We fly survey cameras, sensors and a small winch, and we repair our own aircraft, so I'd like us to design a folding six-rotor drone that lifts 6 kg. It should hover for 1.1 hours with no payload on two of the battery packs that we already own: 22.2 V, 27 Ah, 65.5 x 89.5 x 211 mm and 2,333 g each. One person carries it from the van, so keep it under 12 kg with packs. Folded, it has to stand in a bay 750 mm square and 850 mm high. Setting up and changing packs must need no tools. A technician with hand tools should be able to change a blade, an arm or a leg within an hour.

Our payload mounts clamp onto two 12 mm tubes. Some are made for 150 mm between centres and some for 160, and they need 130 mm of clear tube. The payloads are up to 230 mm wide and 300 mm tall below the tubes, and must clear the ground. They take power at pack voltage, and the pilot needs to see their picture. Expect work outdoors from -15 to 50 °C, in drizzle and dew, with level landings of up to 3 g and jolts of 3 g in any direction in the van.

We'll build 150 a year. We're a small machine shop that assembles drones by hand. We have no carbon sheet, though we can buy carbon tube, and I don't want more than six mould tools to look after.

The designer's answer:

**What the aircraft has to lift and survive**

1. **Mass and thrust.** The mass budget is 9,566 g with packs. My estimate for the pieces as sized is higher, about 10.3 kg plus 0.34 kg of leads, so I size for 10.64 kg. With 6 kg aboard, each rotor must lift 16.64 x 9.81 / 6 = 27.2 N. For control I want twice that, 54.4 N, from each at peak. The motors below give 50 N, which the loads below use; stronger ones raise those loads by 9%.

2. **Energy.** The packs hold 2 x 22.2 x 27 = 1,199 Wh. For 1.1 hours the mean draw may be 1,090 W.

3. **Shocks.** A level 3 g landing puts 16.64 x 3 x 9.81 / 4 = 122 N on each of four legs. The packs push with 4.67 x 3 x 9.81 = 137 N.

**Rotors that fit the energy**

4. **Large, slow propellers.** Rotor axes lie 590 mm from the centre and from their neighbours. Propellers of 556 mm leave 34 mm between discs. Hover power rises as diameter falls: with 457 mm propellers the budgeted 1,050 W becomes 1,050 x 556 / 457 = 1,277 W, or 0.94 hours.

5. **Direct drive.** A bought 320 rpm/V stator and magnet ring gives 0.8 N m lasting and 1.4 N m peak. Peak torque gives 50 N, so loaded hover takes 1.4 x 27.2 / 50 = 0.76 N m. At 60 / (2π x 320) = 0.030 N m per amp that is about 26 A, and the peak about 47 A, inside a 60 A controller. Two 686 bearings carry the shaft. Lift passes through a clip and a solid shim, so the preload spring carries none of it.

6. **Folding blades.** Each blade turns on a 4 mm hardened shoulder screw in a moulded-in brass bush. The lock nut seats on the shoulder and can't clamp the blade. Blades are PA6-GF30. I estimate a pull of 0.85 kN at 4,800 rpm, so they need a proof spin.

**Getting 1.7 m into a 750 mm bay**

7. **Arms fold down.** An arm reaches 432 mm from its pivot, which lies 158 mm from the centre. Folded sideways, square to its radius, its rotor would still stand √(158² + 432²) = 460 mm out, or 920 mm across. Folded 77° down, with blades turned inboard, the aircraft is about 650 x 600 mm. The pods stay about 59 mm off the ground.

8. **The latch doesn't carry flight loads.** Full thrust gives 50 x 0.432 = 21.6 N m at the pivot. A latch bar 23 mm above it would have to take 940 N and still release under a finger. Instead the arm socket's shoulder bears on the bracket's cheeks, and the bar holds only the arm's weight, 1.8 / 0.023 = 78 N, and shocks. The pivot is set to 1.3 N m of friction, so a released arm is nearly at rest when it meets its stop.

9. **Arm tube.** Bought carbon tube, 25 mm with a 1 mm wall, sees 50 x 393 / 435 mm³ = 45 MPa at the socket's mouth. A cross bolt at the root and a dowel at the pod keep the rotor upright.

**A hub without carbon sheet**

10. **Two 3 mm phenolic plates, 35 mm apart.** Each arm loads them with a couple of 50 x 463 / 38 = 609 N. Thrust compresses the upper plate. Buckling resistance follows thickness cubed, so 2 mm would keep only 30% of it. Milled 7075 brackets join the plates at each arm.

**Room for packs and payload**

11. **Packs below the hub.** On top they would cover the access to the boards, and packs would be changed between the rotors. In the bay they slide in from the rear on a film. A strap round both front posts draws them into foam pads, and a door with captive knobs is the second hold.

12. **Rails.** Two 12 mm carbon tubes stand 160 mm apart. The clamps' screw holes are off centre, so turning the clamps round gives 150. There is 150 mm clear between clamps.

13. **Leaning legs.** Upright struts at the same roots would leave 172 mm between them. Leaning 20.5° they leave 258 mm at rail height, and the skids stand 556 mm apart. The landing moment is 122 x 0.184 = 22.5 N m at the plate. A stay above each leg root passes it to both plates. The 16 mm strut sees about 126 MPa at the root's mouth.

**Power, leads and water**

14. **Supply.** Each pack has a 150 A anti-spark plug. Heavy leads join a battery board to a distribution board with six arm sockets, a payload outlet and 5 V and 12 V converters. Loaded draw is budgeted at 95 A; scaled up from the empty hover, my mass estimate gives nearer 110 A.

15. **Leads.** Arm leads run through the fold, then along the tube in a sleeve gripped at the pod. A loop in the hub pays out what the fold takes.

16. **Drizzle.** The autopilot's tray closes the hatch in the upper plate. Leads pass down through grommets with a 3 mm raised lip, under the cover. The two power boards are varnished once soldered, with their sockets masked.

**Making 150 a year**

- Five moulds: two blades (900 a year of each hand), leg tee (600), skid pad (600) and side panel (750). Each shape repeats enough to earn its tool.
- Routed phenolic: hub plates, tray and bay panels, all flat with holes.
- Milled aluminium: brackets, sockets, pods, leg roots and stays. Clamp slits are sawn last.
- Turned: motor bases, bells, shafts, pins and mast ends.
- Laser-cut aluminium: pod floors, propeller plates and rail brackets.
- Sawn and jig-drilled bar: bay posts and cleats.
- Printed nylon: cover, feet, brackets and rear panel, where quantities are small.
- Bought: tubes, bearings, disc and wave springs, fasteners, controllers, radios, autopilot and receiver.

**Assembly and repair**

1. Build motors, pods and tubes on the bench. Pin each arm into its bracket and set the friction.
2. Screw posts, boards and arms to the lower plate, and plug in the arms.
3. Build the bay, hang the rails, and fit the legs with their stays.
4. Add side panels and upper plate. Connect through the hatch, then shut it with the tray.
5. Fit mast, cover, balanced propellers, packs, strap and door.

A blade comes off with one shoulder screw and is replaced by one of matching weight. An arm's plug is reached through the hatch; those of the two side arms start 12 mm beyond its edge, so they take long pliers.

**Check against the brief**

- 6 kg payload: missed on reserve. Still hover takes 0.76 of the lasting 0.8 N m, too close on an estimated mass. The middle of the clear tube between the clamps lies 10.5 mm ahead of the hub's, which brings the front rotors to about 0.77, so a payload must hang near the middle. Peak thrust is 300 / 163 = 1.84 times the weight, so there is little reserve. Twice the weight, the usual least for control, needs 1.4 x 2 x 27.2 / 50 = 1.52 N m at peak, so a stronger stator and magnet ring must go in, their lasting torque worked out for wind at 50 °C; they cost mass. Full thrust then draws about 110 x 2^1.5 = 311 A, over the 300 A of the two pack plugs, so plugs, fuses and the packs' own protection must be proved for such bursts. The model that follows has neither the stronger motors nor a supply proved for them yet, and both hold up its release.
- 1.1 hours empty: missed on my mass estimate. The budgeted mass gives 1,199 / 1,050 = 1.14 hours; 10.64 kg gives about 0.97, with nothing left in the packs. It would take 9.566 x (1,090 / 1,050)^(2/3) = 9.8 kg, and carbon sheet would save only about 0.2 of the 0.84 kg too much: would you accept a flight under 0.97 hours?
- Under 12 kg: met at an estimated 10.64 kg, to be weighed, which leaves 1.36 kg for the stronger motors. Phenolic plates cost mass.
- Folded size: met, about 650 x 600 x 733 mm in a bay of 750 x 750 x 850.
- Set-up and packs without tools: met as long as the rails keep one spacing, with buttons, strap and knurled knobs.
- Repairs within an hour: to be tested. The arm is doubtful: its plug is too wide for the 12 mm lead holes, so it must be resoldered, or the arm changed together with its bracket. So is a leg's root, screwed from inside the hub under an upper plate with 38 screws and nuts. Whichever takes over an hour needs a slimmer plug, or screws reached from below.
- Payload tubes: met, at 150 or 160 mm centres with 150 mm clear, where 130 is needed. Changing from one to the other is bench work with tools, since the clamps' screws lie between the rail brackets and the bay floor. Can each aircraft keep one spacing, so that setting up needs none?
- Payload room: met. There are 258 mm of width at the rails for a payload of 230, and 375 mm of height under the clamps, so a payload 300 mm tall clears the ground by 375 - 300 = 75 mm. The identification radio lies along the bay's wall, wholly above the tubes. Hung down, its antenna would reach about 52 mm below their axis and leave a payload of full width only 37 mm. The radio's range is to be tested where it lies.
- Payload power and picture: provided by a fused outlet and a video link; range to be tested.
- 3 g landings and jolts: to be tested by drop and shake. In the van, 3 g sideways puts up to 3 x 1.8 = 5.4 N m on a folded arm against 1.3 of friction, so a rubber-faced hook-and-loop strap 1.6 m long must come in the box; it isn't in the model yet. It is to be drawn round the six folded arm tubes, above the blades' tips. The tubes lean, so the shake test must also show that the strap doesn't creep up them.
- -15 to 50 °C, drizzle and dew: to be tested. The motors are unsealed and the pods' vents expose the controllers, so a coating for both must be settled before release. Controller heat at 50 °C and pack capacity at -15 °C are still to be worked out.
- Existing packs: met for size, but closely: two take 131 of the 132 mm between the side pads, and with a 1 mm pull strap on top, a pack just touches the foam pad under the hub. Packs with other plugs must be given the QS8-S.
- Six moulds at most: met, with five.
- 150 a year: not shown. That is 900 each of brackets, sockets, pods, bases, bells and shafts, so the shop's machine hours have to be added up.

One more hazard stays open: there is no contactor. The safety switch stops the motors, but only unplugging the packs isolates them. Both plugs must therefore be out before anyone touches a blade; a warning label beside them must say so, and the model has none.

design.py (build123d, millimetres) builds the pieces and their assembly, and ends with product, the parts list, where each made piece names the folder of its shop programs. Its other words: bodies: what moves as one, the first standing still; joins: how the copies of a body hold; joints: a tree, each at 0 in the pose drawn; stops: copies that meet at the end of a range; springs: their two ends; cables: drawn only; order: each copy with the way it comes from, and how far; show: about six seconds of the product at work; carries: the load of its use; yearly: how many are made in a year; spec: the ratings, loads, sizes and flows of such a product; drives: what moves each axis; tools: tool points with their payload; balances: it walks, flies, swims or balances; tolerances: datums, sizes and fits that matter, by piece. Part 1 of 4:

FILE: design.py
"""Folding heavy-lift hexacopter for 6 kg of payload. The nose points to -Y; arm 1 lies along +X, arms 2 to 6 follow anticlockwise."""
import math

from build123d import *


# Screws: ISO metric coarse
M3, M3_CLEAR, M3_HEAD, M4, M4_CLEAR = 3, 3.4, 6, 4, 4.5
PITCH = {M3: 0.5, M4: 0.7}
TAP_DEPTH, LEAD_IN, EDGE_BREAK, SLIT, SLIT_SAW = 7, 0.5, 0.3, 1, 40
CSK_D, CSK_SINK, PIN_HOLE = 6.8, 0.05, 3.1  # countersink, how far a head lies under its face, and the close hole for a pin of 3

# Hub
ARM_COUNT, ROTOR_R, ARM_Z, ROTOR_THRUST = 6, 590, 530, 50  # thrust in newtons, at peak torque
LOWER_Z, HUB_GAP = 506, 35
PLATE = 3  # 2 in carbon; the arms' thrust would buckle so thin a phenolic plate
FLOOR_Z = LOWER_Z + PLATE
UPPER_Z = FLOOR_Z + HUB_GAP
DECK_Z = UPPER_Z + PLATE
HUB_FLAT, HUB_EDGE, LOBE_R, LOBE_HALF, PLATE_CORNER = 126, 28, 150, 23, 4
SPACER_R, SPACER_AF = 108, 5.5
WAY_X, WAY_BORE, WAY_WALL, WAY_LIP = 30.5, (60, 7), 1, (1.5, 3)  # a grommet in the tray each side of the autopilot, under the cover; lip: width, height
HATCH, TRAY, TRAY_SCREW, TRAY_NUT = (72, 104, 14), (82, 116, 2, 6), (35, 52), (4.2, 5.6, 1.5)  # service opening under the cover; nut: hole, body, height
PANEL_R, PANEL_WALL, PANEL_TIP, PANEL_PLAY, PANEL_EYE, DRAFT = 120, 2, 149, 0.2, 6.6, 0.6
LEAD_GRIP = (5.8, 18, 8)  # slots that grip the battery leads: width, height of their floor, length
AUX_HOLE, DIPOLE_AT, DIPOLE = (82, -79), (88, -68), (7, 80)
VIDEO_HOLE, VIDEO_HOLE_D = (-83, -73), 16  # its grommet passes the moulded micro HDMI plug, 12 over its corners

# Arm fold; X and Z are counted from the pivot
FOLD_R, PIVOT_DROP, PIVOT_D = 158, 16, 5
FOLD_ANGLE, HEEL_X = 77, (1.5, 4)  # the arms stop 3 degrees short of the payload rails and the leg struts
PIVOT_Z = ARM_Z - PIVOT_DROP
NOSE, BRACKET_HALF, BRACKET_BACK, BRACKET_STEP, ROOF = 5, 16, -47, -7.5, 3
BRACKET_TOP = HUB_GAP - NOSE
BRACKET_HOLES = [(x, y) for x in (-43, -19) for y in (-12, 12)]
ARCH_X, ARCH_WIDTH, ARCH_TOP, CHANNEL_HALF, CHANNEL_END = -31, 16, 25, 8.2, -9
RELIEF_Z, RELIEF_END, RELIEF_WALL, RELIEF_CORNER = (5, 20), -10, 2, 5.5  # pockets in the flanks, behind the side panels
FORK_HALF, TONGUE_HALF, TONGUE_R, HOOK_INSIDE, HOOK_TOP, HOOK_NOSE = 11, 10.4, 4.7, 6.5, 29.5, -6  # the tongue with its washers enters with 0.6 of play
FRICTION_D, FRICTION_T, FRICTION_SEAT_D, DISC_STACK = 7.5, 1, 7.7, (8, 4.2, 1.65)  # the pivot's nut is set to 1.3 N m of friction; a level arm weighs 1.8
FRICTION_SEATS = {1: TONGUE_HALF - FRICTION_T, -1: FORK_HALF - FRICTION_T}  # one washer lies flush under the pin's head, the other stands proud against the far cheek
HOOK_RAMP, HOOK_EDGE, HOOK_ROOM, FORK_CORNER = 1.6, 2.5, (-6.5, 20.5), 2.2
BAR_D, BAR_Z, BAR_PLAY, BAR_FIT, HOOK_BITE, BUTTON_TRAVEL = 3, 23, 0.2, 0.03, 1, 3
STEM_D, STEM_PLAY, STEM_TAIL, BUTTON_D, BUTTON_HEAD = 5, 0.1, 3, 7.5, 2.5
GUIDE_HALF, GUIDE_Z, GUIDE_FRONT = 4.3, 25, 3.8  # the boss that guides the stem
SPRING_D, SPRING_WIRE, SPRING_FITTED, SPRING_FREE = 6.8, 0.7, 7.5, 9.5
PIN_HEAD_D, PIN_HEAD, PIN_GRIP, PIN_TAIL, PIN_EDGE, PIN_PLAY = 7, BRACKET_HALF - TONGUE_HALF + 1.5, TONGUE_HALF + BRACKET_HALF - 0.4, 8.4, 0.4, 0.05
PIN_RELIEF, PIN_SOCKET = (3, 1.5), (2.5, 2.5, 3.5)  # relief: diameter, width; socket: across flats, depth, depth of its pilot hole
LEAD_HOLE_D, LEAD_HOLE_Z, BUSH_FLANGE, BUSH_WALL, BUSH_LENGTHS = 12, 13, 1, 1.2, (3, 5)
TUBE_D, TUBE_WALL, TUBE_START, COLLAR_D, TUBE_PLAY = 25, 1, 7, 28, 0.1
SOCKET_END, CROSS_X, CROSS_SEAT_D, SPOT_FACE = 39, 23, 8, 0.4
KEEL_HALF, KEEL_BLEND, CLAMP_SEAT = 5.5, 5.5, 4
SOCKET_CLAMP, SOCKET_SAW = (35, -1), (33, -12)

# Motor pod; X is counted from the rotor axis, Z from the tube's axis
POD_BACK, POD_NOSE, POD_HALF, POD_BOTTOM, POD_TOP = -40, 35, 21.5, -11, 16
POD_NOSE_R, POD_TAPER, POD_WALL, POD_BACK_WALL, POD_DECK, POD_INSIDE_R = 19, 6, 1.5, 2.5, 2, 4.5
POD_FLOOR, FLOOR_HOLES, FLOOR_BOSS_R = 1.5, [(-35.5, -17), (-35.5, 17), (31, 0)], 3
COLLAR_END, EAR_HALF, EAR, EAR_BLEND, EAR_HOLES = -73, 20, 4, 4.5, [(x, y) for x in (-68, -57) for y in (-16.5, 16.5)]
EAR_NOTCH = (4.5, 16.5)  # parts each ear into two lugs: width, and how near it comes to the middle
HOOD_START, HOOD_WIDTH, HOOD_TOP, CAP_GAP = -48, 22, 18, 0.3
VENT_X, VENT_LENGTH, VENT_WIDTH, VENT_PITCH, VENT_ROWS = (-21, 3), 16, 2, 3.6, 5
POD_LEAD_Z, PHASE_X = -3, -26.5
SLEEVE_D, SLEEVE_WALL, SLEEVE_DROP, SLEEVE_GRIP, SLEEVE_ENDS = 8.2, 0.4, 6, 0.2, (18, 5)  # shrunk on each arm's leads; ends: from the pivot, and into the pod
POD_KEEL, DOWEL_X, DOWEL_D, DOWEL_LENGTH, DOWEL_PRESS = (3, 15.5), -62.5, 3, 4, 0.02  # the dowel sets the rotor's axis upright on the tube, and ends flush with its bore
MARKER_START, MARKER_WALL = 14, 0.9
ESC_SIZE, ESC_X, ESC_SCREW_Y, ESC_THREAD, HEAT_PAD = (48, 30, 16), -4, 11, 6, 0.2
ESC_SCREWS, ESC_Z = [(ESC_X, y) for y in (-ESC_SCREW_Y, ESC_SCREW_Y)], POD_BOTTOM + HEAT_PAD
LIGHT_H, LIGHT_INSET, LIGHT_HOLE_X = 2.5, 1.5, 24.5
TUBE_LENGTH = ROTOR_R + POD_BACK - FOLD_R - TUBE_START

# Motor; Z is counted from the pod's deck
MOTOR_D, BASE_D, BASE_FLANGE, BASE_STEP_D, STATOR_SEAT_D, MOTOR_PCD = 66, 42, 2.5, 32, 18, 25
STATOR_Z, STATOR_D, STATOR_STACK, STATOR_SLOTS, MAGNETS, AIR_GAP = 6.5, 60, 7, 24, 28, 0.3
RING_Z, RING_ID, BELL_Z, BELL_RIM, BELL_TOP, BELL_CROWN_D = 5, 63.6, 16.5, 1.5, 22, 26
SPIGOT, SPIGOT_ID, GLUE = 2, 61, 0.04
SPOKES, SPOKE_WIDTH, WINDOW_R, WINDOW_CORNER = 6, 4.5, (15, 29.5), 2.2
BEARING_ID, BEARING_OD, BEARING_W, BEARING_PRESS, BEARING_TOP, LAND_D = 6, 13, 5, 0.01, 14.5, 11.5  # 686 bearings
BASE_RELIEF_D, BASE_RELIEF_ANGLE = 5, 30  # holes that lighten the base, each side of a fixing thread
BASE_TOP, BASE_PILOT_D, BASE_PILOT, DECK_PLAY = 16, 17, 1.5, 0.1  # a bell that is pushed down lands on the base before it reaches the winding
SHAFT_SEAT_D, SHAFT_PRESS, PILOT_D, PILOT, SHIM, SHAFT_TAIL = 8, 0.03, 10, 1.5, 0.5, 4.5
JOURNAL_D = BEARING_ID - 0.01  # ground to 6 f5, so that the inner rings slide on by hand and follow the preload spring
CLIP_Z, INNER_RING_D, BALL_ROW = -BASE_PILOT - SHIM, 8.2, (7.8, 1.2)
CLIP = (5, 11, 0.7)  # DIN 6799: groove, outside, thickness

# Propeller; Z is counted from the bell's crown
BLADE_R, PROP_HUB_W, PROP_HUB_H, PROP_SCREW_X, PROP_PLATE = 24, 17, 6, 9, 2
PLATE_WINDOW_X, PLATE_WINDOW_TIP, PLATE_SLOT, PLATE_SLOT_Y = 3, 1, (10, 2.2), 5.2
RIB_X, RIB, HUB_SCREW_SEAT, NUT_POCKET = 13.2, 2, 3.3, (5.6, 4)
EYE_D, EYE_H, NECK, SHOULDER_D, NYLON_T = 19, 6.6, 10, 4, 0.8
BLADE_DISCS, BLADE_DISC_GAP = (8, 4.2, 0.8), 0.6  # two DIN 2093 C 8 in series, their rims on the bush's flange and the top plate
NECK_END = (26, 22, 10, 19, 1.6, 0.5)  # the neck tapers to this section, inside the aerofoil; as a row below
EYE_BUSH_D, EYE_FLANGE, GATE_FLAT = 7, (10, 0.6), 0.5  # the flat keeps the gate's vestige off the hub's rib
PROP_GAP = NYLON_T + EYE_H + BLADE_DISC_GAP
SHOULDER, SHOULDER_THREAD = PROP_PLATE + PROP_GAP + PROP_HUB_H - NUT_POCKET[1], 5  # the nut seats on the shoulder, so it can't clamp the blade
RIB_REACH = BLADE_R - RIB_X - RIB / 2
BLADE_FOLD = round(math.degrees(math.acos(EYE_D / 2 / math.hypot(RIB_REACH, PROP_HUB_W / 2)) + math.atan2(RIB_REACH, PROP_HUB_W / 2)), 1)  # the neck meets a rib's corner
EDGE_LAND, CROWN_SHARE = 0.6, 0.68
BLADE_POSE = (5, 9, 2, 5, 2, 7, 3, 7, 7, 7, 6, 9)
BLADE_ROWS = [  # distance from the pivot, chord, leading edge ahead of the pivot, pitch angle, thickness, rise; the rise lets the blade's pull take most of the lift's moment off its eye
    (8, 17, 8.5, 0, 5.6, -0.9), (14, 18.5, 9, 2, 5.6, -0.9), (20, 24.5, 11, 13, 5.4, -0.8), (26, 33, 14, 19, 4.9, -0.5), (32, 41, 17, 21.5, 4.4, -0.2), (38, 46, 19, 22, 4.1, 0),
    (45, 48, 20, 22, 3.9, 0.2), (85, 43, 19, 18.5, 3.4, 0.8), (125, 37, 17, 15.5, 2.8, 0.9), (165, 31, 15, 13, 2.3, 0.6), (205, 25.5, 13, 11, 1.8, 0.1),
    (245, 20, 11, 9.5, 1.4, -0.6), (248, 19.5, 10.5, 8, 1.4, -0.4), (251, 18, 9, 3, 1.6, 0.6), (254, 13, 4, -8, 1.8, 3.2)]
BLADE_SPANS = (slice(0, 7), slice(6, 12), slice(11, 15))  # root, wing and winglet

# Landing gear
SKID_X, PAD_D, PAD_LENGTH, PAD_END, PAD_HOLE, PAD_GROOVES, PAD_GRIP = 278, 28, 44, 6, 5, (13, 22, 31), 0.6
LEG_D, LEG_WALL, LEG_LEAN, LEG_Y, SKID_LENGTH = 16, 1, 20.5, 40.5, 468
SKID_Z = PAD_D / 2
LEG_LENGTH = (LOWER_Z - SKID_Z) / math.cos(math.radians(LEG_LEAN))
ROOT_X = SKID_X - LEG_LENGTH * math.sin(math.radians(LEG_LEAN))
ROOT_D, ROOT_FLANGE, ROOT_FLOOR, ROOT_END, ROOT_KEEL, ROOT_CLAMP, ROOT_SAW = 20, 12, 14, 38, 15, (11.3, -34), (22, -33)
ROOT_OUTLINE, ROOT_CORNER = [(ROOT_KEEL, 7), (2, 18), (-6, 18), (-14, 4)], 3  # half of the flange, a corner at each screw
SPACER_AT = (SPACER_R * math.cos(math.radians(30)), SPACER_R * math.sin(math.radians(30)))
ROOT_HOLES = [(-9, 0), (9, 0), (SPACER_AT[0] - ROOT_X, LEG_Y - SPACER_AT[1]), (SPACER_AT[0] - ROOT_X, SPACER_AT[1] - LEG_Y)]  # the last takes a hub spacer's stud
STAY_LENGTH, STAY_WIDTH, STAY_FOOT, STAY_COLUMN, STAY_BLEND, STAY_TOP_Y = 26, 15, 5, 8, 2.1, 4
TEE_WALL, TEE_HALF, TEE_HEIGHT, TEE_SEAT, TEE_EAR_R, TEE_WEB = 2, 19, 40, 2.8, 4.5, 15
TEE_HOLES = [(x, y) for x in (-13.2, 13.2) for y in (13.2, 35)]
STRUT_LENGTH = LEG_LENGTH - ROOT_FLOOR - LEG_D / 2

# Battery bay and payload rails
BAY_FRONT, BAY_LENGTH, BAY_HALF, BAY_Z, BAY_WALL, BAY_FLOOR = -118.5, 224, 76, 409, 1.5, PLATE
BAY_END = PLATE  # front and door stop the packs; 1.5 in carbon
BAY_BACK, BAY_HEIGHT = BAY_FRONT + BAY_LENGTH, LOWER_Z - BAY_Z
POST, POST_THICK, POST_X, POST_FACE_HOLE, POST_SIDE_HOLE = 8, 6, 71, 36.5, 30.5
POST_Y, WALL_X = (BAY_FRONT + BAY_END + POST / 2, BAY_BACK - POST / 2), POST_X + POST_THICK / 2
ROW_PITCH, ROW_HOLES, ROW_SPAN = 10, 13, 101
BAY_MID = POST_Y[0] + ROW_SPAN
CLEAT_HEIGHT, CLEAT_HOLE = 16, 11
DOOR_HALF, DOOR_DROP, DOOR_NOTCH, DOOR_WINDOW = 77, 4, (68, 30), (68, 28, -15)  # window: width, height, middle
CAPTIVE_HOLE, CAPTIVE_BODY, CAPTIVE_REACH = 4.75, (10.5, 8), 6.5  # captive panel screw M3: its hole in the door, its knob, and how far it stands out behind
COIL_D, COIL_LENGTH = 3.65, 6  # wire thread insert M3, in an STI thread
BELT_WIDTH, BELT_T, BELT_RING, BELT_LAP, POST_WAIST = 25, 1, (2, 8), 50, (27, 1.5)  # cinch strap; ring: wire, width; the front posts' relief for it: length, depth
RAIL_D, RAIL_LENGTH, RAIL_X, RAIL_Y, RAIL_DROP, RAIL_CLEAR, PAYLOAD = 12, 325, 80, 2, 14, 150, 6
CLAMP_LENGTH, CLAMP_HOLES, CLAMP_THREAD, CLAMP_SCREW_Z = 23, (-7.5, 2.5), 5.8, -9.5  # turned round, the clamps set the rails 150 apart in place of 160
CLAMP_OUTLINE = [(-11, RAIL_DROP), (-11, 2), (-5, -13.5), (5, -13.5), (9, -3), (9, RAIL_DROP)]
CLAMP_Y = (RAIL_CLEAR + CLAMP_LENGTH) / 2
HANGER, HANGER_X, HANGER_Y, HANGER_TAPS = 3, (35, 90), (81, 105), (40, 60)
HANGER_Z = BAY_Z - BAY_FLOOR - HANGER
PACK_SIZE, LINER_SIZE, STRAP = (65.5, 211, 89.5), (134, 218, 0.5), (20, 1, 120, 28)  # strap: width, thickness, bonded length, loop
PAD_SIZE, SIDE_PAD_SIZE, ROOF_PAD_SIZE, PAD_CORNER = (24, 28, 6), (160, 14, 8), (120, 170, 6), 2  # side and roof pads only guide the packs
PAD_X, PAD_RISE, PAD_SQUEEZE, SIDE_PAD_RISE = 52, 29, 1.5, 22  # the end pads stand close to the posts; the cinch strap draws the packs into the front four
PACK_Y, PACK_Z, PACK_CORNER, STRAP_X = BAY_FRONT + BAY_END + PAD_SIZE[2] - PAD_SQUEEZE + PACK_SIZE[1] / 2, BAY_Z + LINER_SIZE[2], 4, 46

# Boards
BOARD, BOARD_POST, BOARD_HOLE, WIRE_HOLE, XT60_HOLE = 2, 3, 3.2, 4.4, 2.7
BOARD_Z = FLOOR_Z + BOARD_POST
MAIN_FLAT, MAIN_POST_R, XT60_R, XT60_PINS, LINK_X, LINK_Y = 48, 47, 40, 7.2, (-13.5, -4.5, 4.5, 13.5), (26, 67)
FEED_PADS, OUT_PADS = ([(x, y) for x in LINK_X] for y in LINK_Y)
MAIN_POSTS = [(MAIN_POST_R * math.cos(math.radians(a)), MAIN_POST_R * math.sin(math.radians(a))) for a in (30, 150, 270)]
INLET_HALF, INLET_Y, INLET_NOTCH, PACK_LEAD_AT = 33, (60, 112), (11, 10), (22, 92)
QS8_SIZE, QS8_LENGTHS, QS8_PINS, QS8_NOSE, QS8_DROOP, HEAVY_D, HEAVY_BEND, PIGTAIL = (24.5, 12.5), (26, 22), 12.5, 12, 30, 6.3, 19, 14
PACK_PADS = [(s * (PACK_LEAD_AT[0] + t * QS8_PINS / 2), PACK_LEAD_AT[1]) for s in (1, -1) for t in (1, -1)]  # minus and plus of each pack
INLET_POSTS = [(-28, 80), (28, 80), (0, 97)]
SENSE_PLUGS, POWER_PLUG, VIDEO_PLUG, AUX_PADS = ((24, 66), (20, -8)), (20, -20), (-22, 0), (30, -8)
PACK_VOLTS, LOADED_AMPS, PEAK_AMPS, AUX_PITCH, AUX_WIRE_HOLE = 22.2, 95, 250, 6, 2.15

# Cover and equipment; Z is counted from the upper plate
COVER_TOP, COVER_EAVES, COVER_SKIRT, COVER_WALL = 45, (16, 16, 16, 15, 22, 24, 25, 25, 25), 8, 1.6
COVER_CROWN = [(22, -52), (26, -46), (26, -14), (24, 14), (25, 22), (23, 34), (24, 40), (24, 47), (21, 54)]
COVER_RIM = [(41, -67), (48, -55), (48, -28), (43, 16), (48, 28), (44, 40), (48, 47), (48, 55), (41, 67)]
COVER_END = COVER_RIM[-1][1]
FOOT_SCREW, FOOT_WIDTH, FOOT, FOOT_POST, COVER_SCREW, STRIP = (15, 89), 40, 2.5, (26, 6, 15), (7, 11.5), (38, 7, 1.5)
INSERT_D, INSERT_LENGTH = 4, 4
MAST_X, MAST_D, MAST_FOOT, MAST_SOCKET, MAST_TOP, MAST_HEAD_D, MAST_HEAD = -120, 4, (18, 3, 9, 36), 18, 170, 44, (1.5, 10)
MAST_BORE, MAST_THREAD, MAST_LEAD_X, MAST_LEAD_D = MAST_D + 0.1, 8, 11.5, 5
GNSS_D, GNSS_H, TAPE = 66, 13, 2
AUTOPILOT_SIZE, CUBE_SIZE, CUBE_PLUG, DAMPER = (45, 95, 17), (38.5, 38.5, 16), (24, 6, 8), 3
AIR_UNIT_R, AIR_UNIT_SIZE, AIR_TAPE, HEAD_ROOM, FAN_SIZE, FAN_AT = 110, (30, 78, 19), 4, 7, (25, 8), 7
AIR_FINS, AIR_PORT, AIR_PORT_Z = (8, 1.2, 6), (8, 2.6), (3.5, 9)  # fins: count, thickness, height
MMCX_D, MMCX_DEPTH, MMCX_OUT, MMCX_Y, MMCX_Z = 3.6, 3, 7, (16, -13), 9
RADIO_AT, RADIO_SIZE = (79, 3), (28, 46, 14)
SMA_D, SMA_PITCH, SMA_AT, SMA_WALL, WHIP_OUT, WHIP_TOP, WHIP_D = 6.35, 25.4 / 36, (5, 20, 10), 2, 30, 89, 6.5  # SMA bulkhead, 1/4-36 UNS
SMA_BASE, SMA_EAR, SMA_GUSSET, SMA_HOLE, SMA_BACK, SMA_NUT = 4, 7, 8, 6.5, 8, 2
SMA_THREAD, SMA_COUPLING = 13, 6  # an antenna seats on the socket's end, 2 clear of the nut on the lower plate
SMA_BOLTS, SMA_FOOT = [(2, 32), (-8, 25)], [(7, 13), (7, 37), (-3, 37), (-13, 29), (-13, 20), (-3, 20), (-3, 13)]
DISPLAY_AT, SWITCH_AT, BUZZER_AT = (-27, 106), (27, 106), (-62, 64)
RANGER_SIZE, RANGER_X, RANGER_TOP, RANGER_LENS, RANGER_SCREW, RANGER_PLATE = (20, 47, 20), -29, -18, (20, 19), (10, -28), 3.5
REMOTE_ID_AT, REMOTE_ID_SIZE, AUX_PLUG_AT, SIGNAL_PLUG_AT, HDMI_PLUG_AT = (-42, 424), (13, 26, 38), (98, -86, 384), (-90, -84, 410), (-83, -66, 412)
LEAD_D, PLUG_GRIP, ARM_TIES, MAST_TIES = 3, 0.02, (215, 371, 505), (82, 134)

BASE = (Align.CENTER, Align.CENTER, Align.MIN)
UP, DOWN, EAST, WEST, NORTH, SOUTH = (0, 0, 1), (0, 0, -1), (1, 0, 0), (-1, 0, 0), (0, 1, 0), (0, -1, 0)
SIDES = (1, -1)


# ---------------------------------------------------------------- features

def turned(point, degrees):
    v = Vector(*point).rotate(Axis.Z, degrees)
    return v.X, v.Y


def drilled(at, way, d, depth):
    with Locations(Plane(at, z_dir=way)):
        Cylinder(d / 2, depth, align=BASE, mode=Mode.SUBTRACT)


def tapped(at, way, depth=TAP_DEPTH, d=M3, spare=3):
    """A blind thread, with its core hole some pitches deeper."""
    drilled(at, way, d, depth)
    drilled(at, way, d - PITCH[d], depth + spare * PITCH[d])


def sunk(at, way, d, depth=LEAD_IN):
    """A 45 degree lead-in or countersink at the mouth of a hole of diameter d."""
    with Locations(Plane(at, z_dir=way)):
        Cone(d / 2 + depth, d / 2, depth, align=BASE, mode=Mode.SUBTRACT)


def countersunk_hole(at, way, depth):
    drilled(at, way, M3_CLEAR, depth)
    sunk(at, way, M3_CLEAR, (CSK_D - M3_CLEAR) / 2)


def block(xs, ys, zs, mode=Mode.ADD):
    with Locations((min(xs), min(ys), min(zs))):
        Box(abs(xs[1] - xs[0]), abs(ys[1] - ys[0]), abs(zs[1] - zs[0]), align=Align.MIN, mode=mode)


def outline(points):
    """A polygon through the points, whichever way round they run."""
    area = sum(a[0] * b[1] - b[0] * a[1] for a, b in zip(points, [*points[1:], points[0]]))
    Polygon(*(points if area > 0 else points[::-1]), align=None)


def near(sketch, *points):
    return [sketch.vertices().sort_by_distance((*p, 0))[0] for p in points]


def revolved(profile):
    """A body of revolution about Z from (radius, height) points."""
    with BuildPart() as body:
        with BuildSketch(Plane.XZ):
            outline(profile)
        revolve(axis=Axis.Z)
    return body.part


def keeled(d, reach):
    """The section of a slit clamp: a circle with a keel toward -Y."""
    with BuildSketch() as section:
        Circle(d / 2)
        Rectangle(2 * KEEL_HALF, reach, align=(Align.CENTER, Align.MAX))
        fillet(near(section, *[(s * KEEL_HALF, -math.sqrt(d * d / 4 - KEEL_HALF ** 2)) for s in SIDES]), KEEL_BLEND)
    return section.sketch


def clamp_hole(x, z, far):
    """Spot face, clearance hole and thread of a screw that crosses a slit in the plane Y = 0."""
    drilled((x, -CLAMP_SEAT, z), SOUTH, M3_HEAD, far)
    drilled((x, -CLAMP_SEAT, z), NORTH, M3_CLEAR, CLAMP_SEAT)
    drilled((x, 0, z), NORTH, M3, far)


# ---------------------------------------------------------------- hub

ARM_ANGLES = [360 / ARM_COUNT * k for k in range(ARM_COUNT)]
FLAT_ANGLES = [a + 30 for a in ARM_ANGLES]
BRACKET_SCREWS = [turned((FOLD_R + x, y), a) for a in ARM_ANGLES for x, y in BRACKET_HOLES]
SPACERS = [turned((SPACER_R, 0), a) for a in FLAT_ANGLES]
LEGS = [(sx, sy) for sx in SIDES for sy in SIDES]
STAYS = [(sx * ROOT_X, sy * LEG_Y) for sx, sy in LEGS]
STAY_SCREWS, ROOT_SCREWS = ([(sx * (ROOT_X + x), sy * (LEG_Y + y)) for sx, sy in LEGS for x, y in holes] for holes in (ROOT_HOLES[:2], ROOT_HOLES[2:3]))
STAY_TOPS = [(x, y + s * STAY_TOP_Y) for x, y in STAYS for s in SIDES]
STAY_BY_SPACER = [turned((ROOT_X - SPACER_AT[0], SPACER_AT[1] - LEG_Y + s * STAY_TOP_Y), FLAT_ANGLES[0]) for s in SIDES]  # a stay's top screws, seen from its spacer with +X outward
OVER_BAY, OVER_LEGS = (1, 4), (0, 2, 3, 5)  # the spacers that stand there
BOARD_POSTS = MAIN_POSTS + INLET_POSTS
FLUSH_SCREWS = BOARD_POSTS + [SPACERS[k] for k in OVER_BAY]  # countersunk, since the packs slide in under them
DIPOLES = [(s * DIPOLE_AT[0], s * DIPOLE_AT[1]) for s in SIDES]
TRAY_SCREWS = [(sx * TRAY_SCREW[0], sy * TRAY_SCREW[1]) for sx, sy in LEGS]
ANTENNA_BOLTS = [turned((SPACER_R + x, y), FLAT_ANGLES[5]) for x, y in SMA_BOLTS]
POSTS = [(s * POST_X, y) for y in POST_Y for s in SIDES]
CLEATS = [(s * POST_X, BAY_MID + row * ROW_SPAN) for row in (0, 1) for s in SIDES]
FOOT_SCREWS = [(sx * FOOT_SCREW[0], sy * FOOT_SCREW[1]) for sy in SIDES for sx in SIDES]


def hub_outline():
    with BuildSketch() as plan:
        outline([p for a in ARM_ANGLES for p in (turned((HUB_FLAT, HUB_EDGE), a - 30), turned((LOBE_R, -LOBE_HALF), a), turned((LOBE_R, LOBE_HALF), a), turned((HUB_FLAT, -HUB_EDGE), a + 30))])
        fillet(plan.vertices(), PLATE_CORNER)
    return plan.sketch


def make_lower_plate():
    with BuildPart() as plate:
        extrude(hub_outline(), PLATE)
        with BuildSketch():
            with Locations(*BRACKET_SCREWS, *SPACERS, *STAY_SCREWS, *ROOT_SCREWS, *POSTS):
                Circle(M3_CLEAR / 2)
            with Locations(AUX_HOLE):
                Circle(LEAD_HOLE_D / 2)
            with Locations(VIDEO_HOLE):
                Circle(VIDEO_HOLE_D / 2)
            with Locations(*DIPOLES):
                Circle(SMA_HOLE / 2)
        extrude(amount=PLATE, mode=Mode.SUBTRACT)
        for x, y in FLUSH_SCREWS:
            countersunk_hole((x, y, 0), UP, PLATE)
    return plate.part


def make_upper_plate():
    with BuildPart() as plate:
        extrude(hub_outline(), PLATE)
        with BuildSketch():
            with Locations(*BRACKET_SCREWS, *SPACERS, *STAY_TOPS, *FOOT_SCREWS, *ANTENNA_BOLTS):
                Circle(M3_CLEAR / 2)
            with Locations((MAST_X, 0)):
                Circle(M4_CLEAR / 2)
            with Locations(*TRAY_SCREWS):
                Circle(TRAY_NUT[0] / 2)
            RectangleRounded(*HATCH)
        extrude(amount=PLATE, mode=Mode.SUBTRACT)
    return plate.part


def make_autopilot_tray():
    """Carries the autopilot and shuts the hatch, through which the distribution board's plugs and fuse are reached. Its two slots are the only way down into the hub."""
    with BuildPart() as tray:
        add(make_pad(*TRAY))
        with BuildSketch():
            with Locations(*[(s * WAY_X, 0) for s in SIDES]):
                SlotOverall(*(size + 2 * WAY_WALL for size in WAY_BORE), rotation=90)
        extrude(amount=TRAY[2], mode=Mode.SUBTRACT)
        for x, y in TRAY_SCREWS:
            drilled((x, y, 0), UP, M3_CLEAR, TRAY[2])
    return tray.part


def make_side_panel(notched=False):
    """Closes the hub between two brackets. Its eye slips over a spacer at the origin; +X is outward."""
    def face(inset):
        side = BRACKET_HALF + PANEL_PLAY + PANEL_WALL - inset
        tip = turned((PANEL_TIP, -side), 30)
        knee = (PANEL_R - inset, tip[1] - (tip[0] - PANEL_R + inset) * math.tan(math.radians(30)))
        return [(x - SPACER_R, s * y) for s, (x, y) in ((-1, tip), (-1, knee), (1, knee), (1, tip))]

    with BuildPart() as panel:
        with BuildSketch() as plan:
            outline(face(0) + face(PANEL_WALL)[::-1])
            fillet(near(plan, *face(0)[1:3]), 4)
            fillet(near(plan, *face(PANEL_WALL)[1:3]), 4 + PANEL_WALL)
            Circle(PANEL_EYE / 2 + PANEL_WALL)
            Rectangle(PANEL_R - SPACER_R - PANEL_WALL / 2, PANEL_WALL, align=(Align.MIN, Align.CENTER))
            Circle(PANEL_EYE / 2, mode=Mode.SUBTRACT)
        extrude(amount=HUB_GAP - PANEL_PLAY, taper=DRAFT)
        if notched:
            width, floor, length = LEAD_GRIP
            for s in SIDES:
                block((PANEL_R - SPACER_R - length, PANEL_R - SPACER_R - PANEL_WALL / 2), [s * PACK_LEAD_AT[0] + side * QS8_PINS for side in SIDES], (floor - 2 * PANEL_WALL, HUB_GAP - PANEL_PLAY))
            with BuildSketch(Plane.YZ):
                with Locations(*[(x, floor + HUB_GAP / 2) for x, _ in PACK_PADS]):
                    SlotOverall(HUB_GAP, width, rotation=90)
            extrude(amount=HUB_FLAT - SPACER_R, mode=Mode.SUBTRACT)
    return panel.part


def make_rear_panel():  # the battery leads are pressed into its slots, which keep the plugs' pull off the solder joints
    return make_side_panel(notched=True)


# ---------------------------------------------------------------- arm fold

def fork_section(low, joined=True):
    """A channel for each hook beside the button's guide, from the height low; under the guide the two may be joined."""
    with BuildSketch() as section:
        with Locations(*[(s * (FORK_HALF + GUIDE_HALF) / 2, BRACKET_TOP) for s in SIDES]):
            RectangleRounded(FORK_HALF - GUIDE_HALF, BRACKET_TOP - low, FORK_CORNER, align=(Align.CENTER, Align.MAX))
        if joined:
            with Locations((0, GUIDE_Z)):
                Rectangle(2 * FORK_HALF, GUIDE_Z - low, align=(Align.CENTER, Align.MAX))
    return section.sketch


def make_fold_bracket():
    """Stands between the hub plates. Its cheeks carry the pivot, guide the latch bar and take the arm's thrust; the pin's head slides through one of them, so neither has to bend."""
    top = BRACKET_TOP + ROOF
    with BuildPart() as bracket:
        with BuildSketch(Plane.XZ) as side:
            outline([(BRACKET_BACK, -NOSE), (NOSE, -NOSE), (NOSE, top), (BRACKET_STEP, top), (BRACKET_STEP, BRACKET_TOP), (BRACKET_BACK, BRACKET_TOP)])
            fillet(near(side, (NOSE, -NOSE)), NOSE)
            fillet(near(side, (NOSE, top)), 1.5)
            with Locations((ARCH_X, ARCH_TOP)):
                RectangleRounded(ARCH_WIDTH, 2 * HUB_GAP, 5.5, align=(Align.CENTER, Align.MAX), mode=Mode.SUBTRACT)
            Circle(PIVOT_D / 2, mode=Mode.SUBTRACT)
            with Locations((0, BAR_Z - BUTTON_TRAVEL / 2)):
                SlotOverall(BAR_D + BUTTON_TRAVEL, BAR_D + BAR_PLAY, rotation=90, mode=Mode.SUBTRACT)
        extrude(amount=BRACKET_HALF, both=True)
        with BuildSketch(Plane.XY.offset(-NOSE)):  # channel for the leads
            with Locations((CHANNEL_END, 0)):
                RectangleRounded(-2 * BRACKET_BACK, 2 * CHANNEL_HALF, 5.5, align=(Align.MAX, Align.CENTER))
        extrude(amount=HUB_GAP, mode=Mode.SUBTRACT)
        extrude(Plane.YZ.offset(-NOSE) * fork_section(-HUB_GAP), 2 * NOSE, dir=EAST, mode=Mode.SUBTRACT)  # fork for the socket's tongue
        block((GUIDE_FRONT, NOSE), (-GUIDE_HALF - FORK_CORNER, GUIDE_HALF + FORK_CORNER), (GUIDE_Z, BRACKET_TOP), Mode.SUBTRACT)
        extrude(Plane.YZ.offset(HOOK_ROOM[0]) * fork_section(HOOK_ROOM[1], joined=False), NOSE, dir=EAST, mode=Mode.SUBTRACT)  # room for the hooks' ramps
        drilled((0, 0, LEAD_HOLE_Z), WEST, LEAD_HOLE_D, ARCH_WIDTH)
        drilled((0, 0, top), DOWN, STEM_D + STEM_PLAY, top - GUIDE_Z)
        drilled((0, 0, 0), NORTH, PIN_HEAD_D, BRACKET_HALF)
        with BuildSketch(Plane.XY.offset(-NOSE)):  # lead-in of the fork
            outline([(NOSE - out, s * (FORK_HALF + LEAD_IN - out)) for s in SIDES for out in (0, LEAD_IN)[::s]])
        extrude(amount=NOSE + GUIDE_Z, mode=Mode.SUBTRACT)
        for s, d in zip(SIDES, (PIN_HEAD_D, PIVOT_D)):
            sunk((0, s * BRACKET_HALF, 0), (0, -s, 0), d, EDGE_BREAK)
            with BuildSketch(Plane.XZ.offset(-s * (CHANNEL_HALF + RELIEF_WALL))):
                with Locations((RELIEF_END, RELIEF_Z[0])):
                    RectangleRounded(-2 * BRACKET_BACK, RELIEF_Z[1] - RELIEF_Z[0], RELIEF_CORNER, align=(Align.MAX, Align.MIN))
            extrude(amount=-s * BRACKET_HALF, mode=Mode.SUBTRACT)
        for x, y in BRACKET_HOLES:
            tapped((x, y, BRACKET_TOP), DOWN)
            tapped((x, y, -NOSE), UP)
    return bracket.part


def make_arm_socket():
    """Clamps the arm tube and turns on the pivot. Two ramped hooks catch the latch bar; the heel stops the fold."""
    notch, tooth = (BAR_D + BAR_PLAY) / 2, BAR_Z - HOOK_BITE
    lug, fold = SOCKET_CLAMP[0] - 4, math.radians(FOLD_ANGLE)
    heel = [(x, -(NOSE + x * math.cos(fold)) / math.sin(fold)) for x in HEEL_X]
    with BuildPart() as socket:
        extrude(Plane.YZ.offset(NOSE) * Pos(0, PIVOT_DROP) * keeled(COLLAR_D, PIVOT_DROP + NOSE), SOCKET_END - NOSE)
        with BuildSketch(Plane.XZ) as relief:
            outline([(NOSE, -NOSE), (lug, 2.4), (lug, -2 * NOSE), (NOSE, -2 * NOSE)])
            fillet(near(relief, (lug, 2.4)), 3.2)
        extrude(amount=COLLAR_D, both=True, mode=Mode.SUBTRACT)
        with BuildSketch(Plane.XZ) as tongue:
            outline([(-HEEL_X[0], 0.3 - TONGUE_R), *heel, (NOSE, -NOSE), (NOSE, HOOK_TOP), (HOOK_NOSE + HOOK_EDGE, HOOK_TOP), (HOOK_NOSE, HOOK_TOP - HOOK_EDGE), (HOOK_NOSE, tooth + HOOK_RAMP),
                     (-notch - 0.4, tooth), (-notch, tooth), (-notch, BAR_Z), (notch, BAR_Z), (notch, 8), (-3, 3.6)])
            fillet(near(tongue, (notch, 8)), 4.5)
            Circle(TONGUE_R)
            with Locations((0, BAR_Z)):
                Circle(notch, mode=Mode.SUBTRACT)
            Circle(PIVOT_D / 2, mode=Mode.SUBTRACT)
        extrude(amount=TONGUE_HALF, both=True)
        with BuildSketch(Plane.YZ.offset(NOSE - 1)):  # gap between the hooks, for the button and the leads
            with Locations((0, LEAD_HOLE_Z + HOOK_TOP / 2)):
                SlotCenterToCenter(HOOK_TOP, 2 * HOOK_INSIDE, rotation=90)
        extrude(amount=-3 * NOSE, mode=Mode.SUBTRACT)
        with BuildSketch(Plane.YZ.offset(NOSE)):  # the hooks' outer edges clear the fork's corners
            with Locations((0, HOOK_TOP)):
                Rectangle(COLLAR_D, 2 * HOOK_EDGE)
                RectangleRounded(2 * TONGUE_HALF, HOOK_TOP, HOOK_EDGE, align=(Align.CENTER, Align.MAX), mode=Mode.SUBTRACT)
        extrude(amount=-3 * NOSE, mode=Mode.SUBTRACT)
        drilled((SOCKET_END, 0, PIVOT_DROP), WEST, TUBE_D + TUBE_PLAY, SOCKET_END - TUBE_START)
        sunk((SOCKET_END, 0, PIVOT_DROP), WEST, TUBE_D + TUBE_PLAY)
        drilled((TUBE_START, 0, LEAD_HOLE_Z), WEST, LEAD_HOLE_D, TUBE_START - NOSE + 1)
        drilled((CROSS_X, -COLLAR_D, PIVOT_DROP), NORTH, PIN_HOLE, 2 * COLLAR_D)
        for s in SIDES:
            drilled((CROSS_X, s * (COLLAR_D / 2 - SPOT_FACE), PIVOT_DROP), (0, s, 0), CROSS_SEAT_D, 1)
            drilled((0, s * FRICTION_SEATS[s], 0), (0, s, 0), FRICTION_SEAT_D, FRICTION_T)
        clamp_hole(*SOCKET_CLAMP, COLLAR_D / 2)
        with BuildSketch(Plane.XZ):
            with Locations((SOCKET_SAW[0] + SLIT_SAW / 2, SOCKET_SAW[1])):
                SlotCenterToCenter(SLIT_SAW, SLIT_SAW)
        extrude(amount=SLIT / 2, both=True, mode=Mode.SUBTRACT)
    return socket.part


def make_pivot_pin():
    """Its long head runs in one cheek and bears on a friction washer at Z = 0; a lock nut on disc springs draws it, with the tongue, against the other cheek."""
    head, r, neck, start, end = (PIN_HEAD_D - PIN_PLAY) / 2, (PIVOT_D - PIN_PLAY) / 2, PIN_RELIEF[0] / 2, -PIN_GRIP - PIN_RELIEF[1], -PIN_GRIP - PIN_TAIL
    with BuildPart() as pin:
        add(revolved([(0, PIN_HEAD), (head - PIN_EDGE, PIN_HEAD), (head, PIN_HEAD - PIN_EDGE), (head, 0), (r, 0), (r, EDGE_BREAK - PIN_GRIP), (r - EDGE_BREAK, -PIN_GRIP),
                      (neck, -PIN_GRIP), (neck, start), (M4 / 2, start), (M4 / 2, end + LEAD_IN), (M4 / 2 - LEAD_IN, end), (0, end)]))
        with BuildSketch(Plane.XY.offset(PIN_HEAD)):
            RegularPolygon(PIN_SOCKET[0] / 2, 6, major_radius=False)
        extrude(amount=-PIN_SOCKET[1], mode=Mode.SUBTRACT)
        drilled((0, 0, PIN_HEAD), DOWN, PIN_SOCKET[0], PIN_SOCKET[2])
    return pin.part


BUTTON_NECK = BRACKET_TOP + ROOF + SPRING_FITTED - BAR_Z


def make_latch_button():
    """The latch bar slips through its stem, at the origin, and is held by retaining compound."""
    r, top = STEM_D / 2, BUTTON_NECK + BUTTON_HEAD
    with BuildPart() as button:
        add(revolved([(0, -STEM_TAIL), (r - PIN_EDGE, -STEM_TAIL), (r, PIN_EDGE - STEM_TAIL), (r, BUTTON_NECK), (BUTTON_D / 2, BUTTON_NECK), (BUTTON_D / 2, top - LEAD_IN), (BUTTON_D / 2 - LEAD_IN, top), (0, top)]))
        drilled((0, -STEM_D, 0), NORTH, BAR_D + BAR_FIT, 2 * STEM_D)
        for s in SIDES:
            sunk((0, s * r, 0), (0, -s, 0), BAR_D + BAR_FIT, LEAD_IN)
    return button.part


def make_tube(d, wall, length):
    with BuildPart() as tube:
        with BuildSketch():
            Circle(d / 2)
            Circle(d / 2 - wall, mode=Mode.SUBTRACT)
        extrude(amount=length)
    return tube.part


def make_latch_spring():
    return make_tube(SPRING_D, SPRING_WIRE, SPRING_FITTED)


def make_arm_tube():
    """The holes for the socket's cross bolt and the pod's dowel are drilled in one jig."""
    with BuildPart() as tube:
        add(make_tube(TUBE_D, TUBE_WALL, TUBE_LENGTH))
        drilled((0, -TUBE_D, CROSS_X - TUBE_START), NORTH, PIN_HOLE, 2 * TUBE_D)
        drilled((0, 0, TUBE_LENGTH + DOWEL_X - POD_BACK), EAST, PIN_HOLE, TUBE_D)
    return tube.part


# ---------------------------------------------------------------- motor pod

MOTOR_HOLES = [turned((MOTOR_PCD / 2, 0), 45 + 90 * k) for k in range(4)]
BASE_RELIEFS = [turned(hole, s * BASE_RELIEF_ANGLE) for hole in MOTOR_HOLES for s in SIDES]


def pod_outline(grow=0.0):
    with BuildSketch() as plan:
        side = [(POD_BACK, EAR_HALF + grow), (POD_BACK + POD_TAPER, POD_HALF + grow), (POD_NOSE + grow, POD_HALF + grow)]
        outline(side + [(x, -y) for x, y in side[::-1]])
        fillet(plan.vertices().group_by(Axis.X)[1], POD_NOSE_R)
        fillet(plan.vertices().group_by(Axis.X)[-1], POD_NOSE_R + grow)
    return plan.sketch


def pod_room():
    """The controller's room; metal is left round the three floor screws."""
    half, (boss_x, boss_y) = POD_HALF - POD_WALL, FLOOR_HOLES[1]
    x0, x1, y1 = POD_BACK + POD_BACK_WALL, boss_x + FLOOR_BOSS_R, boss_y - FLOOR_BOSS_R
    with BuildSketch() as room:
        with Locations((x1, 0)):
            Rectangle(POD_NOSE - POD_WALL - x1, 2 * half, align=(Align.MIN, Align.CENTER))
        fillet(room.vertices().group_by(Axis.X)[-1], POD_NOSE_R - POD_WALL)
        with Locations(FLOOR_HOLES[2]):
            Circle(FLOOR_BOSS_R, mode=Mode.SUBTRACT)
        for amount in (-POD_INSIDE_R, POD_INSIDE_R):  # rounds the corners, and blends the nose's boss into the wall
            offset(amount=amount)
        with Locations((x0, 0)):
            RectangleRounded(-x0, 2 * y1, POD_INSIDE_R, align=(Align.MIN, Align.CENTER))
    return room.sketch


def ear_notches():
    with BuildSketch() as notches:
        with Locations(*[(DOWEL_X, s * EAR_HALF) for s in SIDES]):
            SlotOverall(2 * (EAR_HALF - EAR_NOTCH[1]), EAR_NOTCH[0], rotation=90)
    return notches.sketch


def half_collar(hood=False, keel=False):
    """The section of one half of the pod's tube clamp, on the +Y side of the split."""
    with BuildSketch() as section:
        Circle(COLLAR_D / 2)
        Rectangle(2 * EAR_HALF, 2 * (SLIT / 2 + EAR))
        fillet(near(section, *[(s * (COLLAR_D / 2 - 0.7), SLIT / 2 + EAR) for s in SIDES]), EAR_BLEND)
        if hood:
            outline([(s * x, y) for s in SIDES for x, y in ((EAR_HALF, 0), (EAR_HALF, SLIT / 2 + EAR), (HOOD_WIDTH / 2, HOOD_TOP))[::s]])
            fillet(section.vertices().group_by(Axis.Y)[-1], 5)
        if keel:
            flank = turned((0, COLLAR_D / 2), -math.degrees(math.atan2(*POD_KEEL) + math.acos(COLLAR_D / 2 / math.hypot(*POD_KEEL))))
            outline([(s * x, y) for s in SIDES for x, y in (flank, POD_KEEL)[::s]])
        Circle(TUBE_D / 2, mode=Mode.SUBTRACT)
        with Locations((0, SLIT / 2)):
            Rectangle(3 * EAR_HALF, COLLAR_D, align=(Align.CENTER, Align.MAX), mode=Mode.SUBTRACT)
    return section.sketch


def make_motor_pod():
    """Carries the motor on its deck and the controller inside; its half collar takes the arm tube."""
    with BuildPart() as pod:
        extrude(Pos(0, 0, POD_BOTTOM) * pod_outline(), POD_TOP - POD_BOTTOM, dir=UP)
        extrude(Plane.YZ.offset(COLLAR_END) * Rot(0, 0, 180) * half_collar(keel=True), POD_BACK - COLLAR_END, dir=EAST)
        extrude(Pos(0, 0, POD_BOTTOM) * pod_room(), POD_TOP - POD_DECK - POD_BOTTOM, dir=UP, mode=Mode.SUBTRACT)
        extrude(ear_notches(), COLLAR_D, both=True, mode=Mode.SUBTRACT)
        drilled((POD_BACK, 0, POD_LEAD_Z), EAST, LEAD_HOLE_D, POD_BACK_WALL + 1)
        with BuildSketch(Plane.XY.offset(POD_TOP)):
            Circle((BASE_PILOT_D + DECK_PLAY) / 2)
            with Locations(*MOTOR_HOLES):
                Circle(M3_CLEAR / 2)
            with Locations((PHASE_X, 0)):
                Circle(LEAD_HOLE_D / 2)
        extrude(amount=-POD_DECK, mode=Mode.SUBTRACT)
        with BuildSketch(Plane.XZ):
            with Locations(*[(x, 0) for x in VENT_X]), GridLocations(1, VENT_PITCH, 1, VENT_ROWS):
                SlotOverall(VENT_LENGTH, VENT_WIDTH)
        extrude(amount=POD_HALF, both=True, mode=Mode.SUBTRACT)
        for x, y in FLOOR_HOLES:
            tapped((x, y, POD_BOTTOM), UP)
        for x, y in EAR_HOLES:
            drilled((x, y, 0), DOWN, M3, COLLAR_D)
        drilled((DOWEL_X, 0, 0), DOWN, DOWEL_D - DOWEL_PRESS, COLLAR_D)
        sunk((DOWEL_X, 0, -POD_KEEL[1]), UP, DOWEL_D - DOWEL_PRESS, EDGE_BREAK)
    return pod.part


def make_pod_cap():
    """The upper half of the pod's tube clamp, with a hood against the pod."""
    with BuildPart() as cap:
        extrude(Plane.YZ.offset(COLLAR_END) * half_collar(), HOOD_START - COLLAR_END, dir=EAST)
        extrude(Plane.YZ.offset(HOOD_START) * half_collar(hood=True), POD_BACK - CAP_GAP - HOOD_START, dir=EAST)
        extrude(ear_notches(), COLLAR_D, both=True, mode=Mode.SUBTRACT)
        for x, y in EAR_HOLES:
            drilled((x, y, SLIT / 2 + EAR), UP, M3_HEAD, COLLAR_D)
            drilled((x, y, 0), UP, M3_CLEAR, COLLAR_D)
    return cap.part

def make_pod_floor():
    """The controller is screwed down on it; it spreads that heat into the pod's walls, which stand in the downwash."""
    with BuildPart() as floor:
        extrude(pod_outline(), POD_FLOOR, dir=UP)
        for x, y in FLOOR_HOLES + ESC_SCREWS:
            drilled((x, y, 0), UP, M3_CLEAR, POD_FLOOR)
        drilled((LIGHT_HOLE_X, 0, 0), UP, 3, POD_FLOOR)  # for the light's lead
    return floor.part


def make_marker():
    """A shell round the pod's nose that tells the pilot front from rear."""
    with BuildPart() as marker:
        with BuildSketch():
            add(pod_outline(MARKER_WALL))
            add(pod_outline(), mode=Mode.SUBTRACT)
            with Locations((MARKER_START, 0)):
                Rectangle(-3 * POD_BACK, 3 * POD_HALF, align=(Align.MAX, Align.CENTER), mode=Mode.SUBTRACT)
        extrude(amount=POD_TOP - POD_BOTTOM, dir=UP)
    return marker.part


# ---------------------------------------------------------------- motor

def make_motor_base():
    """Its pilot centres it in the pod's deck. The rotor's lift comes onto the land from the lower bearing."""
    seat, r, land, pilot, low = (STATOR_SEAT_D - GLUE) / 2, (BEARING_OD - BEARING_PRESS) / 2, LAND_D / 2, BASE_PILOT_D / 2, -BASE_PILOT
    with BuildPart() as base:
        add(revolved([(r + EDGE_BREAK, low), (pilot - EDGE_BREAK, low), (pilot, low + EDGE_BREAK), (pilot, 0), (BASE_D / 2, 0), (BASE_D / 2, BASE_FLANGE), (BASE_STEP_D / 2, BASE_FLANGE),
                      (BASE_STEP_D / 2, STATOR_Z), (seat, STATOR_Z), (seat, BASE_TOP - LEAD_IN), (seat - LEAD_IN, BASE_TOP), (r + EDGE_BREAK, BASE_TOP), (r, BASE_TOP - EDGE_BREAK),
                      (r, BEARING_TOP - BEARING_W), (land, BEARING_TOP - BEARING_W), (land, low + BEARING_W), (r, low + BEARING_W), (r, low + EDGE_BREAK)]))
        for x, y in MOTOR_HOLES:
            drilled((x, y, 0), UP, M3, STATOR_Z)
        for x, y in BASE_RELIEFS:
            drilled((x, y, 0), UP, BASE_RELIEF_D, STATOR_Z)
    return base.part


def make_motor_bell():
    """Carries the magnet ring on its spigot and the propeller on its crown. The trough inside the spigot takes the balancing putty."""
    r, spigot, low = SHAFT_SEAT_D / 2, (RING_ID - GLUE) / 2, BELL_Z - SPIGOT
    with BuildPart() as bell:
        add(revolved([(r, BELL_Z), (SPIGOT_ID / 2, BELL_Z), (SPIGOT_ID / 2, low), (spigot - EDGE_BREAK, low), (spigot, low + EDGE_BREAK), (spigot, BELL_Z), (MOTOR_D / 2, BELL_Z),
                      (MOTOR_D / 2, BELL_Z + BELL_RIM), (BELL_CROWN_D / 2, BELL_TOP), (r + LEAD_IN, BELL_TOP), (r, BELL_TOP - LEAD_IN)]))
        with BuildSketch(Plane.XY.offset(BELL_Z)) as windows:
            Circle(WINDOW_R[1])
            Circle(WINDOW_R[0], mode=Mode.SUBTRACT)
            with PolarLocations(0, SPOKES):
                Rectangle(MOTOR_D, SPOKE_WIDTH, align=(Align.MIN, Align.CENTER), mode=Mode.SUBTRACT)
            fillet([v for v in windows.vertices() if abs(v.Y) > 0.1], WINDOW_CORNER)
        extrude(amount=BELL_TOP - BELL_Z, mode=Mode.SUBTRACT)
        for s in SIDES:
            drilled((s * PROP_SCREW_X, 0, BELL_Z), UP, M3, BELL_TOP - BELL_Z)
    return bell.part


def make_motor_shaft():
    """Pressed into the bell up to its head, which centres the propeller. Lift goes from its E-clip through a solid shim into the lower bearing; the preload spring lies under its shoulder."""
    r, seat, groove, top = JOURNAL_D / 2, (SHAFT_SEAT_D + SHAFT_PRESS) / 2, CLIP[0] / 2, BELL_TOP + PILOT
    end = CLIP_Z - CLIP[2] - 0.05
    return revolved([(0, -SHAFT_TAIL), (r - PIN_EDGE, -SHAFT_TAIL), (r, PIN_EDGE - SHAFT_TAIL), (r, end), (groove, end), (groove, CLIP_Z), (r, CLIP_Z), (r, BELL_Z), (seat - 0.3, BELL_Z), (seat, BELL_Z + 0.3),
                     (seat, BELL_TOP), (PILOT_D / 2 - PIN_PLAY / 2, BELL_TOP), (PILOT_D / 2 - PIN_PLAY / 2, top - PIN_EDGE), (PILOT_D / 2 - PIN_PLAY / 2 - PIN_EDGE, top), (0, top)])


def make_stator_core():
    with BuildPart() as core:
        with BuildSketch(Plane.XY.offset(STATOR_Z)):
            Circle(STATOR_D / 2)
            Circle(STATOR_D / 2 - 1.5, mode=Mode.SUBTRACT)
            with PolarLocations(STATOR_D / 2, STATOR_SLOTS, 180 / STATOR_SLOTS):
                Rectangle(4, 1.6, mode=Mode.SUBTRACT)
            Circle(17)
            with PolarLocations(22.8, STATOR_SLOTS):
                Rectangle(12.4, 2)
            Circle(STATOR_SEAT_D / 2, mode=Mode.SUBTRACT)
        extrude(amount=STATOR_STACK)
    return core.part


def make_stator_winding():
    with BuildPart() as coil:
        with BuildSketch(Plane.YZ.offset(17.6)):
            with Locations((0, STATOR_Z + STATOR_STACK / 2)):
                SlotOverall(STATOR_STACK + 4, 4.4, rotation=90)
                Rectangle(2, STATOR_STACK, mode=Mode.SUBTRACT)
        extrude(amount=10.4)
    with BuildPart() as winding:
        with PolarLocations(0, STATOR_SLOTS):
            add(coil.part)
        with Locations((0, 0, STATOR_Z - 2.6)):
            add(make_tube(52, 2, 1.2))
    return winding.part


def make_magnet_ring():
    with BuildPart() as ring:
        with Locations((0, 0, RING_Z)):
            add(make_tube(MOTOR_D, (MOTOR_D - RING_ID) / 2, BELL_Z - RING_Z))
        with BuildSketch(Plane.XY.offset(STATOR_Z)):
            with PolarLocations(STATOR_D / 2 + AIR_GAP, MAGNETS):
                Rectangle(1.8, 5.2, align=(Align.MIN, Align.CENTER))
        extrude(amount=STATOR_STACK)
    return ring.part


# ---------------------------------------------------------------- propeller

def make_propeller_hub():
    """Screwed to the bell. Its ribs carry the top plate and stop the blades as they fold."""
    with BuildPart() as hub:
        with BuildSketch():
            SlotCenterToCenter(2 * BLADE_R, PROP_HUB_W)
        extrude(amount=PROP_HUB_H)
        with Locations(*[(s * RIB_X, 0, PROP_HUB_H) for s in SIDES]):
            Box(RIB, PROP_HUB_W, PROP_GAP, align=BASE)
        drilled((0, 0, 0), UP, PILOT_D, PROP_HUB_H)
        sunk((0, 0, 0), UP, PILOT_D, EDGE_BREAK)
        with BuildSketch():  # pockets that hold the lock nuts
            with Locations(*[(s * BLADE_R, 0) for s in SIDES]):
                SlotOverall(NUT_POCKET[0] + 3.4, NUT_POCKET[0])
        extrude(amount=NUT_POCKET[1], mode=Mode.SUBTRACT)
        for s in SIDES:
            drilled((s * BLADE_R, 0, 0), UP, SHOULDER_D + PIN_PLAY, PROP_HUB_H)
            drilled((s * PROP_SCREW_X, 0, 0), UP, M3_CLEAR, PROP_HUB_H)
            drilled((s * PROP_SCREW_X, 0, HUB_SCREW_SEAT), UP, M3_HEAD, PROP_HUB_H)
    return hub.part


def make_propeller_plate():
    """Four windows leave a cross in its middle; the hub's screws are reached through the two larger."""
    with BuildSketch() as window:
        with Locations((PROP_SCREW_X, 0)):
            Circle(M3_HEAD / 2)
        with Locations((PLATE_WINDOW_X, 0)):
            Circle(PLATE_WINDOW_TIP)
        lean = math.degrees(math.asin((M3_HEAD / 2 - PLATE_WINDOW_TIP) / (PROP_SCREW_X - PLATE_WINDOW_X)))
        flank = [(x + turned((0, r), lean)[0], turned((0, r), lean)[1]) for x, r in ((PLATE_WINDOW_X, PLATE_WINDOW_TIP), (PROP_SCREW_X, M3_HEAD / 2))]
        outline(flank + [(x, -y) for x, y in flank[::-1]])
    with BuildPart() as plate:
        with BuildSketch():
            SlotCenterToCenter(2 * BLADE_R, PROP_HUB_W)
            with PolarLocations(0, 2):
                add(window.sketch, mode=Mode.SUBTRACT)
            with Locations(*[(0, s * PLATE_SLOT_Y) for s in SIDES]):
                SlotOverall(*PLATE_SLOT, mode=Mode.SUBTRACT)
            with Locations(*[(s * BLADE_R, 0) for s in SIDES]):
                Circle((SHOULDER_D + PIN_PLAY) / 2, mode=Mode.SUBTRACT)
        extrude(amount=PROP_PLATE)
    return plate.part


def blade_point(row, hand, share, above=0.0):
    """A point at a share of the chord behind the leading edge, and so far above the chord."""
    x, chord, lead, angle, _, rise = row
    ahead = lead - share * chord
    return Vector(x, hand * ahead * math.cos(math.radians(angle)), rise + ahead * math.sin(math.radians(angle)) + above)


def aerofoil(row, hand):
    """A cambered section with the NACA four-digit run of thickness, and a land at its trailing edge."""
    points = []
    for k in range(-8, 9):
        s = 1 - math.cos(abs(k) * math.pi / 16)
        thick = row[4] * (2.969 * math.sqrt(s) - 1.26 * s - 3.516 * s ** 2 + 2.843 * s ** 3 - 1.036 * s ** 4)
        points.append(blade_point(row, hand, s, math.copysign(thick * (CROWN_SHARE if k > 0 else 1 - CROWN_SHARE) + s * EDGE_LAND / 2, k)))
    return Face(Wire([Edge.make_spline(points, parameters=list(range(len(points)))), Edge.make_line(points[-1], points[0])]))


def neck_section(row, hand):
    """Four-cornered, with upright sides."""
    return Face(Wire.make_polygon([blade_point(row, hand, share, side * row[4] / 2) for share, side in ((0, -1), (0, 1), (1, 1), (1, -1))]))


EYE_BUSH_PROFILE = [(EYE_BUSH_D / 2, -EYE_H / 2), (EYE_BUSH_D / 2, EYE_H / 2 - EYE_FLANGE[1]), (EYE_FLANGE[0] / 2, EYE_H / 2 - EYE_FLANGE[1]), (EYE_FLANGE[0] / 2, EYE_H / 2)]


def make_blade_bush():
    """Knurled, and moulded into the blade's eye: it spreads the blade's pull and holds its pitch, and a disc spring rubs on its flange."""
    bore = (SHOULDER_D + PIN_PLAY) / 2
    return revolved([(bore, -EYE_H / 2), *EYE_BUSH_PROFILE, (bore + EDGE_BREAK, EYE_H / 2), (bore, EYE_H / 2 - EDGE_BREAK)])


def eye_room():
    return revolved([(0, -EYE_H / 2), *EYE_BUSH_PROFILE, (0, EYE_H / 2)])
